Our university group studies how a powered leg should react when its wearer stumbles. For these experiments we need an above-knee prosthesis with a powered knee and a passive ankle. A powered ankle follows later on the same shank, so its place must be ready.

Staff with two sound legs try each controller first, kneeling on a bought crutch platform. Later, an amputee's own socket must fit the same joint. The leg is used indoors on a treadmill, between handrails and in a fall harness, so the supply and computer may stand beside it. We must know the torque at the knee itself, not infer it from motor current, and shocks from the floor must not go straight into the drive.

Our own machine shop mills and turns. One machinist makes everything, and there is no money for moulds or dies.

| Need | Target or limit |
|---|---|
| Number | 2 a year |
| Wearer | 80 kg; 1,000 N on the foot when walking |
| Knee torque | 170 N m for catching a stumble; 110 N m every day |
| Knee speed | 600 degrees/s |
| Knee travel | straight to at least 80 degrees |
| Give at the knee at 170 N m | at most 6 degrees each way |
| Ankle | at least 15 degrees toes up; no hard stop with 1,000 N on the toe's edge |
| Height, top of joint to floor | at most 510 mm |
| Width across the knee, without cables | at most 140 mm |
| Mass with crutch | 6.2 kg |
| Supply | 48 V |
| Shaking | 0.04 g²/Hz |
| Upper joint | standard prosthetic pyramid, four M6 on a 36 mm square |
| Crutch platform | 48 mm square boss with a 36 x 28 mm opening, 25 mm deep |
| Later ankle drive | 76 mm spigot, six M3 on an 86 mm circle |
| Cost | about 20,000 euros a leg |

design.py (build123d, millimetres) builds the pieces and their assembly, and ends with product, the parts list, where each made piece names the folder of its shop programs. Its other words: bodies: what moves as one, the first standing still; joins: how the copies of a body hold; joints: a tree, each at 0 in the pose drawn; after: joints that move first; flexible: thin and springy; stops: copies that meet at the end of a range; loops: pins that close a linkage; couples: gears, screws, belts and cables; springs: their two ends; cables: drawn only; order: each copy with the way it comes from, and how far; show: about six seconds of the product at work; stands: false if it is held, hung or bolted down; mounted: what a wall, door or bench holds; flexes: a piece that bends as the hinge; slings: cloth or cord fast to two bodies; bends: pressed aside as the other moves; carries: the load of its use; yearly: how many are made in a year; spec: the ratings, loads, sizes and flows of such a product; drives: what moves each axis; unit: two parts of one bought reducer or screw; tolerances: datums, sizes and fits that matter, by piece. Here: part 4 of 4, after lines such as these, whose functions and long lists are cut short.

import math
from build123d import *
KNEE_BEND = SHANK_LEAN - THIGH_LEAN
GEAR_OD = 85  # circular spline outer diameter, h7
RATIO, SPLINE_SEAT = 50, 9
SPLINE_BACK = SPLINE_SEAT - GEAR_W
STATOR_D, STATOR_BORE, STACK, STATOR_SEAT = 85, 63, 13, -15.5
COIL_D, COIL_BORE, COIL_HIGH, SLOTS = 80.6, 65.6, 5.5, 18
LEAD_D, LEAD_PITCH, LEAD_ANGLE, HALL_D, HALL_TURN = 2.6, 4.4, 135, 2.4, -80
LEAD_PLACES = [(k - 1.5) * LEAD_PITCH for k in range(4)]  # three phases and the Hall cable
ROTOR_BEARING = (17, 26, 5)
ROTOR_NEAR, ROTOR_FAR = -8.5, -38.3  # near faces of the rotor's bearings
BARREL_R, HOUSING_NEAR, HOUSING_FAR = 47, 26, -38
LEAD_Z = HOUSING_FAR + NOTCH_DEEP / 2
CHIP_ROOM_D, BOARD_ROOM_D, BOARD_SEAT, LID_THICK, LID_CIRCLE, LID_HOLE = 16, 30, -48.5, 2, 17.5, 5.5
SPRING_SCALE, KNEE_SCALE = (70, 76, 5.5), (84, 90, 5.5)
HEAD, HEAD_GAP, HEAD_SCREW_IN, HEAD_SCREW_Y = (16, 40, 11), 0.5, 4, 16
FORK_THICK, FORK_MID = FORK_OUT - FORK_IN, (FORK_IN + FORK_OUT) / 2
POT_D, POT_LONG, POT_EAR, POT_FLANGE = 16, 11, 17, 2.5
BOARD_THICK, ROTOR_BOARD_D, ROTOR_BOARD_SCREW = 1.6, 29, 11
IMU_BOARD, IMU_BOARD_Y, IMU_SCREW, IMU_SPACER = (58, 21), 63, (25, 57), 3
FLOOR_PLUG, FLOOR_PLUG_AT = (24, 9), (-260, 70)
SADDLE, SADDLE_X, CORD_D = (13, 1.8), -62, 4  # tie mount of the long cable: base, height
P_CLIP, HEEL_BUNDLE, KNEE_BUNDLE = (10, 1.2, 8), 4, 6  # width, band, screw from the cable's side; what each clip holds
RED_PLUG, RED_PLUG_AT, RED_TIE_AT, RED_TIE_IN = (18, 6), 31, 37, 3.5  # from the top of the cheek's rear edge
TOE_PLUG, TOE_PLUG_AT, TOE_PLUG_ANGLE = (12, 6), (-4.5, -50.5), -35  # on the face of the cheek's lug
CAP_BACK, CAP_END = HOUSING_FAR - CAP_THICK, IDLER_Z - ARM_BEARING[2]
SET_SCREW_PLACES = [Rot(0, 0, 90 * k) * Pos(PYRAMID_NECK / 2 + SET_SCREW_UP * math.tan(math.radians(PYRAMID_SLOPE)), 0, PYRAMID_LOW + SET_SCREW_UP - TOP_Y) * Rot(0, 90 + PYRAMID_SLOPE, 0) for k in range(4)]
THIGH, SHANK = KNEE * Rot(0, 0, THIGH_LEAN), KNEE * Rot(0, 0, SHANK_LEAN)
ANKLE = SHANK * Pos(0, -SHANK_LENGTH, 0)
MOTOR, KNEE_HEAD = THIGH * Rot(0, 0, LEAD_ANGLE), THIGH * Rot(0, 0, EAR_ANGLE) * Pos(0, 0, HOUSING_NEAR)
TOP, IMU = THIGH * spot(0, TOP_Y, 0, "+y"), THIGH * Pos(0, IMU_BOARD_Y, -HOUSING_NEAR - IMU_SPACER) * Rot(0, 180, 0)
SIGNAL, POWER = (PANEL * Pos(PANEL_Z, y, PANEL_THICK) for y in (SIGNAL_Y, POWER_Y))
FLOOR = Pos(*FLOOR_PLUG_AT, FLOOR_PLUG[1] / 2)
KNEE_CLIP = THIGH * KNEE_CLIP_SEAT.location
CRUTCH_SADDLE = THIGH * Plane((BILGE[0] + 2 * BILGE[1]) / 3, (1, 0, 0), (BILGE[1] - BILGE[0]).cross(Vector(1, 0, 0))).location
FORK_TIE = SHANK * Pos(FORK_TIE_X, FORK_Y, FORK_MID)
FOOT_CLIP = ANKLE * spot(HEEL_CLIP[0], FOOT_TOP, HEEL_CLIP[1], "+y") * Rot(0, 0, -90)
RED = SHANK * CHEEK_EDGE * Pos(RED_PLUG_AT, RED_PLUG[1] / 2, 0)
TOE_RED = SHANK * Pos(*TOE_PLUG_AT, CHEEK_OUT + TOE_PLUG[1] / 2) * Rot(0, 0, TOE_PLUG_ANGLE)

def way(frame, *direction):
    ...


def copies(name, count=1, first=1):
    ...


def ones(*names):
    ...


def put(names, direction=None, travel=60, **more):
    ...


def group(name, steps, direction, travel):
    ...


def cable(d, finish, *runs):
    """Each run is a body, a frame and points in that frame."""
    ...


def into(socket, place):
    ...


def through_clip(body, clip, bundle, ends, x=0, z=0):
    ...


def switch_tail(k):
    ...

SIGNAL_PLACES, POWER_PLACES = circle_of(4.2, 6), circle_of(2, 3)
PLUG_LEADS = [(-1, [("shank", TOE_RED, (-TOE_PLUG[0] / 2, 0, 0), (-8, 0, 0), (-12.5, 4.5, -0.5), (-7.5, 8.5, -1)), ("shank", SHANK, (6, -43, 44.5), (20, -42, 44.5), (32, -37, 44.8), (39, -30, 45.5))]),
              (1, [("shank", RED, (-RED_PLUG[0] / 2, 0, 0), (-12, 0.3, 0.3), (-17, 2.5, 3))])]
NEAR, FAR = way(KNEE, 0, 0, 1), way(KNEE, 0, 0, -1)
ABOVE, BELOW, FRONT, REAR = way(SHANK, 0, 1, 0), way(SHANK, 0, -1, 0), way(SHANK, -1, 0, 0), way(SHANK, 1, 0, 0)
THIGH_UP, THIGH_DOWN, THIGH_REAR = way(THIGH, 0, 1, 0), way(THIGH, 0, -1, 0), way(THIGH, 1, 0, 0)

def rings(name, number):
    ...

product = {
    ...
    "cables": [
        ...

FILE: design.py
        cable(HALL_D, "black rubber", ("thigh", MOTOR, *[(x, LEAD_PLACES[3], LEAD_Z) for x in (COIL_D / 2 - 3, STATOR_D / 2, BARREL_R + 3)]),
              ("thigh", THIGH, (-52, 44, -33), (-60, 70, -32), (-58, 96, -54), (-42, 110, -80)), into(SIGNAL, SIGNAL_PLACES[4])),
        cable(3, "black rubber", ("thigh", THIGH, (0, 0, BOARD_SEAT - BOARD_THICK), (0, 0, CAP_END), (0, 0, CAP_END - 4), (-1.5, 4, -67), (-7, 16, -71), (-25, 50, -74), (-44, 88, -84), (-38, 110, -92)), into(SIGNAL, SIGNAL_PLACES[0])),
        cable(3, "black rubber", ("thigh", IMU, (IMU_BOARD[0] / 2, 3.8, 3.2), (33, 4, 3.2)), ("thigh", THIGH, (-44, 71, -32), (-52, 86, -46), (-48, 102, -70), (-36, 112, -85)), into(SIGNAL, SIGNAL_PLACES[5])),
        cable(CORD_D, "black rubber", ("thigh", KNEE_HEAD, (KNEE_SCALE[1] / 2 + HEAD_GAP + HEAD[0], 6, 5.5), (66, 5.5, 5.5)),
              ("thigh", THIGH, (-71, 44, 31), (-75, 62, 28), (-74, 84, 17), (-70, 100, -8), (-64, 104, -48), (-48, 115, -79)), into(SIGNAL, SIGNAL_PLACES[2])),
        cable(CORD_D, "black rubber", ("spring arm", SHANK, (47, HEAD[1] / 2, 49.5), (46.7, 24, 49.7), (44, 32, 51), (37, 40, 54)),
              ("thigh", THIGH, (-20, 52, 62), (-52, 50, 58), (-76, 56, 50), (-82, 74, 40), (-80, 94, 20), (-76, 105, -10), (-70, 107, -52), (-52, 120, -85)), into(SIGNAL, SIGNAL_PLACES[1])),
        # The ankle encoder's cable bows out beside the tube, so it is still slack with the toes right down.
        cable(CORD_D, "black rubber", ("foot", ANKLE, (0, POT_D / 2, 39), (0, 16, 40)), ("shank", SHANK, (-1, -290, 45), (-2, -272, 56), (4, -239, 60), (22, -202, 42)),
              ("shank", FORK_TIE, *[(6 * end, 5 * end, (FORK_THICK + CORD_D) / 2 + 0.1) for end in (-1, 1)]), ("shank", SHANK, (76, -153, 35), (94, -141, 44)),
              ("thigh", THIGH, (166, -30, 62), (160, 1, 73), (136, 19, 70), (109, 27, 56), (82, 28, 36), (66, 32, 24)), through_clip("thigh", KNEE_CLIP, KNEE_BUNDLE, (-1, 1), z=-0.9),
              ("thigh", THIGH, (36, 66, 12), (33, 73, 0), (32, 77, -20), (22, 80, -37), (-10, 86, -46), (-34, 96, -64), (-38, 110, -78)), into(SIGNAL, SIGNAL_PLACES[3])),
        cable(1.5, "white plastic", switch_tail(0), ("foot", ANKLE, (-99, -30, 3), (-82, -31.5, 18), (-60, -32.5, 24.5), (-45, -28, 25), (-45, -14, 25), (-50, 0, 25), (-45, 8, 25)), ("shank", ANKLE, (-33, 9, 25), (-21, 24, 25), (-8, 50, 20)),
              ("shank", SHANK, (13, -236, 14), (30, -198, 29), (45, -174, 33), (42, -158, 33), (29, -148, 26), (13, -127, 24), (10, -103, 24), (16, -88, 28), (17, -76, 41), (11, -65, 46.5)), ("shank", TOE_RED, (10, 0, 0), (TOE_PLUG[0] / 2, 0, 0))),
        cable(1.5, "white plastic", switch_tail(1), ("foot", ANKLE, (47.5, -30, -10), (48, -29.5, -1)), through_clip("foot", FOOT_CLIP, HEEL_BUNDLE, (1, -1)),
              ("foot", ANKLE, (27.5, -28.5, 8), (26, -20, 16), (32, -3, 18)), ("shank", ANKLE, (28, 22, 17), (20, 48, 14)),
              ("shank", SHANK, (21, -233, 8), (37, -198, 24), (49, -177, 33), (50, -158, 32), (44, -141, 15), (31, -118, 10), (26, -94, 16), (29, -74, 34)), ("shank", RED, (14, 0, 0), (RED_PLUG[0] / 2, 0, 0))),
        cable(HEEL_BUNDLE, "black rubber", through_clip("foot", FOOT_CLIP, HEEL_BUNDLE, (-1, 1))),  # a sleeve, so that the clip grips the heel's wire
        # Between the red plugs and the knee clip the white wires hang in a loop that is 25 longer than the straight knee needs.
        *[cable(1.5, "white plastic", *start, ("thigh", THIGH, *[(a + y, b, c) for a, b, c in [(63, 1, 52), (70, 10, 68), (76, 23, 74), (76, 31, 61), (71, 30, 42), (65, 34, 24)]]),
                through_clip("thigh", KNEE_CLIP, KNEE_BUNDLE, (-1, 1), 0.8 * y, 2.05),
                ("thigh", THIGH, (42, 62 + y, 10), (41, 65 + y, -12), (40.5, 65 + y, -25)), ("thigh", IMU, (-34, 3.8 + y, 3.2), (-IMU_BOARD[0] / 2, 4 + y, 3.2))) for y, start in PLUG_LEADS],
        cable(CORD_D, "black rubber", ("thigh", IMU, (-14, IMU_BOARD[1] / 2, 3.7), (-14, 15, 3.8), (-12.5, 22, 5.5)), ("thigh", THIGH, (4, 92, -42), (-24, 110, -49)), ("thigh", CRUTCH_SADDLE, *[(x, 0, SADDLE[1] + CORD_D / 2) for x in (12, 4, -4, -12)]),
              ("thigh", THIGH, (-93, 111, -52), (-105, 84, -58), (-111, 50, -65), (-118, 9, -70), (-110, -30, -72), (-94, -60, -72), (-44, -127, -70), (1, -185, -70), (9, -216, -70), (3, -255, -70), (-14, -283, -70),
               (-45, -291, -70), (-89, -273, -70), (-146, -240, -70), (-212, -220, -70), (-262, -250, -70)), ("thigh", FLOOR, (40, 0, 12), (20, 0, 0), (FLOOR_PLUG[0] / 2, 0, 0))),
    ],
    "order": [
        put("Knee housing-1"), put(rings("Rotor", 1), FAR), put(copies("Keeper washer", 3), FAR), put(copies("Keeper screw", 3), FAR), put(ones("Stator", "Windings", "Hall board"), FAR), put("Lead grommet-1", FAR),
        # A guide rod, screwed into the shaft's end thread and passed through the near bearing, keeps the magnets off the stator until the journal is home.
        *group("rotor", [put("Rotor shaft-1"), put("Rotor-1", NEAR), put("Key-1", THIGH_UP, 20), put("Rotor magnet-1", FAR, 20)], FAR, 70),
        *group("cap", [put("End cap-1"), put("Wave washer-1", NEAR, 20), put(rings("Rotor", 2), NEAR, 20), put(copies("Keeper washer", 3, 4), NEAR), put(copies("Keeper screw", 3, 4), NEAR)], FAR, 40),
        put(copies("Cap screw", 8), FAR), put("Rotor board-1", FAR), put(copies("Rotor board screw", 2), FAR),
        put("Rotor spacer-1", NEAR), put("O-ring-1", NEAR), put("Wave generator-1", NEAR), put("End washer-1", NEAR), put("Thread-locked end screw-1", NEAR),
        *group("output", [put("Gear cover-1"), put("O-ring-2", FAR, 20), put(rings("Output", 1), FAR), *group("hub", [put("Output hub-1"), put("Hub O-ring-1", FAR, 20)], NEAR, 40), put("Hub nut-1", FAR),
                          put("Bearing retainer-1", FAR), put(copies("Retainer screw", 8), FAR), put("Friction shim-1", FAR), put("Flexspline-1", FAR), put("Cup ring-1", FAR),
                          put(copies("Cup screw", 8), FAR), put("Circular spline-1", FAR), put(copies("Gear pin", 2), NEAR)], NEAR, 60),  # greased; the rotor is turned as the wave generator enters
        put(copies("Gear screw", 10), NEAR), put("Hub dowel-1", NEAR),
        *group("near cheek", [put("Near cheek-1"), put(rings("Shank", 1), FAR), put("Knee scale-1", FAR), put("Spring scale-1", NEAR), put("Red plug-1", REAR, 20), put("Plug tie-1", in_place="tied"),
                              *group("frame", [put("Shank frame-1"), put("Knee stop pad-1", FRONT, 20), put("Knee stop pad-2", REAR, 20)], FAR, 40),
                              put(copies("Cheek screw", 3), NEAR), put(copies("Cheek dowel", 2), NEAR)], NEAR, 100),
        *group("far cheek", [put("Far cheek-1"), put(rings("Shank", 2), NEAR)], FAR, 50), put(copies("Cheek screw", 4, 4), FAR),
        put("Knee read head-1", NEAR), put(copies("Knee head screw", 2), NEAR), put(copies("Board spacer", 2), FAR), put("Thigh board-1", FAR), put(copies("Thigh board screw", 2), FAR),
        *group("near arm", [put("Near arm-1"), put("Spring read head-1", FAR, 20), put(copies("Spring head screw", 2), NEAR)], NEAR, 40),
        put("Hub ring-1", NEAR), put(copies("Hub screw", 12), NEAR),
        *group("far arm", [put("Far arm-1"), put(rings("Arm", 1), NEAR)], FAR, 40), *group("lid", [put("Encoder lid-1"), put("Lid grommet-1", FAR, 20)], FAR, 40), put(copies("Lid screw", 3), FAR), put("Cross plate-1", FRONT), put(copies("Cross screw", 6), FRONT),
        *group("socket", [put("Tube socket-1"), put("Shank tube-1", BELOW), put("Tube pin-1", NEAR)], BELOW, 40), put(copies("Socket screw", 3), BELOW), put("Collar band-1", REAR, 30),
        *group("yoke", [put("Ankle yoke-1"), put("Ankle axle-1", NEAR, 70), put("Ankle magnet-1", NEAR, 20)], BELOW, 40), put("Tube pin-2", NEAR),
        *group("link", [put("Link web-1"), put(copies("Web dowel", 2), NEAR), put(copies("Web dowel", 2, 3), FAR), *group("near link", [put("Link plate-1"), put(copies("Link bush", 2), FAR, 20)], NEAR, 20),
                        *group("far link", [put("Link plate-2"), put(copies("Link bush", 2, 3), NEAR, 20)], FAR, 20), put("Leaf shoe-1", FRONT),
                        put("Link screw-1", NEAR, 70), put("Pivot washer-1", FAR), put("Pivot nut-1", FAR)], FRONT, 60),
        put("Link screw-2", NEAR, 70), put("Pivot washer-2", FAR), put("Pivot nut-2", FAR),
        put("Leaf spring-1", FRONT), put("Leaf clamp-1", FRONT), put(copies("Clamp screw", 4), FRONT), put("Leaf strap-1", FRONT), put(copies("Strap screw", 2), FRONT),
        *group("near plate", [put("Near ankle plate-1"), put(rings("Ankle", 1), FAR), put("Ankle encoder-1", NEAR), put("Ankle encoder screw-1", NEAR)], NEAR, 40),
        *group("far plate", [put("Far ankle plate-1"), put(rings("Ankle", 2), NEAR)], FAR, 40),
        *group("foot", [put("Foot plate-1"), put(copies("Foot switch", 2), BELOW), put("Sole-1", BELOW), put(copies("End pad", 2) + ones("Ankle bumper", "Ankle stop pad", "Cable clip"), ABOVE),
                        put("Band pin-1", NEAR), put("Band pin-2", FAR), put("Clip screw-1", ABOVE), put("Toe tie-1", in_place="tied")], BELOW, 40),
        put(copies("Plate screw", 2), NEAR), put(copies("Plate screw", 2, 3), FAR),
        *group("cartridge", [put("Spring cage-1"), put("Spring sleeve-1", BELOW), put("Trunnion bush-1", NEAR, 20), put("Trunnion bush-2", FAR, 20), put("Rod bush-1", BELOW),
                             *group("plunger", [put("Plunger-1"), put("Rocker-1", BELOW, 20), put("Rocker pin-1", REAR, 30)], BELOW, 60),
                             put("Heel spring-1", ABOVE, 80), put("Spring cap-1", ABOVE), put("Plunger screw-1", ABOVE)], REAR, 60),
        put("Trunnion pin-1", NEAR), put("Trunnion pin-2", FAR), put(copies("Trunnion set screw", 2), REAR, 20),
        put(copies("Chain", 2), in_place="threaded"), *[put(f"Rocker {name}-{k}", side, 20) for k, side in ((1, NEAR), (2, FAR)) for name in ("washer", "screw")],
        put("Chain spacer-1", REAR), put("Heel pin-1", NEAR, 80), put(copies("E-clip", 2), FRONT, 15), put("Toe band-1", in_place="tied"),
        put("Knee clip-1", way(KNEE_CLIP, 0, 0, 1), 20), put("Clip screw-2", way(KNEE_CLIP, 0, 0, 1), 20), put("Pyramid adapter-1", THIGH_UP), put(copies("Adapter screw", 4), THIGH_UP),
        *group("crutch", [put(ones("Crutch platform", "Thigh strap") + copies("Thigh tube", 2) + copies("Foam sleeve", 2)),
                          *group("post", [put("Crutch post-1"), put("Pyramid receiver-1", THIGH_DOWN), put(copies("Receiver screw", 4), THIGH_DOWN)], THIGH_DOWN, 40),
                          put("Backing plate-1", THIGH_UP), put(copies("Backing screw", 2), THIGH_UP), put("Crutch cushion-1", THIGH_UP), put(ones("Calf strap", "Knee strap") + copies("Buckle", 4), THIGH_REAR, 350),
                          *group("panel", [put("Socket panel-1"), put(ones("Signal socket", "Motor socket"), THIGH_REAR), put(copies("Flange screw", 8), THIGH_REAR)], FAR, 100),
                          put(copies("Panel screw", 2), THIGH_REAR)], THIGH_UP, 40),
        *[put(name, way(TOP * place, 0, 0, 1), 20) for name, place in zip(copies("Set screw", 4), SET_SCREW_PLACES)],
        put(ones("Blue plug", "Green plug", "Black plug"), NEAR), put("Toe plug-1", NEAR), put("Switch plug-1", [0, 0, 1]),
        put("Crutch tie mount-1", way(CRUTCH_SADDLE, 0, 0, 1), 20), put("Fork tie-1", in_place="tied"),
    ],
    "show": [
        {"move": {"knee": 25}, "seconds": 0.8},
        {"move": {"knee": -KNEE_BEND}, "seconds": 1.2},
        {"move": {"knee": -20, "leaf": 3, "ankle": 14}, "seconds": 0.8},
        {"move": {"knee": -30, "leaf": 0, "ankle": 0}, "seconds": 0.6},
        {"move": {"knee": -25, "ankle": -16, "heel spring": 21}, "seconds": 1},
        {"move": {"knee": 35, "ankle": 0, "heel spring": 0}, "seconds": 1},
        {"move": {"knee": 0}, "seconds": 0.6},
    ],
    "carries": [{"on": ["Sole-1"], "newtons": 1000, "way": ABOVE}],  # a wearer of 80 kg, walking
    # The reducer wants its register to run true to the rotor's bearing within 0.03.
    "tolerances": {"Knee housing": {"datums": [[0, -GEAR_OD / 2 + 1, SPLINE_BACK], [ROTOR_BEARING[1] / 2, 0, ROTOR_NEAR - 2]], "features": [{"at": [GEAR_OD / 2, 0, SPLINE_SEAT], "size": "H7", "position": 0.03}]},
                   "together": [["Near cheek", "Shank frame"]]},
    "stands": False,
    "mounted": ["Crutch platform-1"],  # strapped to the wearer's leg, not bolted down
    "spec": {"grams": 6200, "volts": 48, "rpm": 5000, "g2_per_hz": 0.04, "loads": [{"joint": "knee", "newton_metres": 170}]},
}
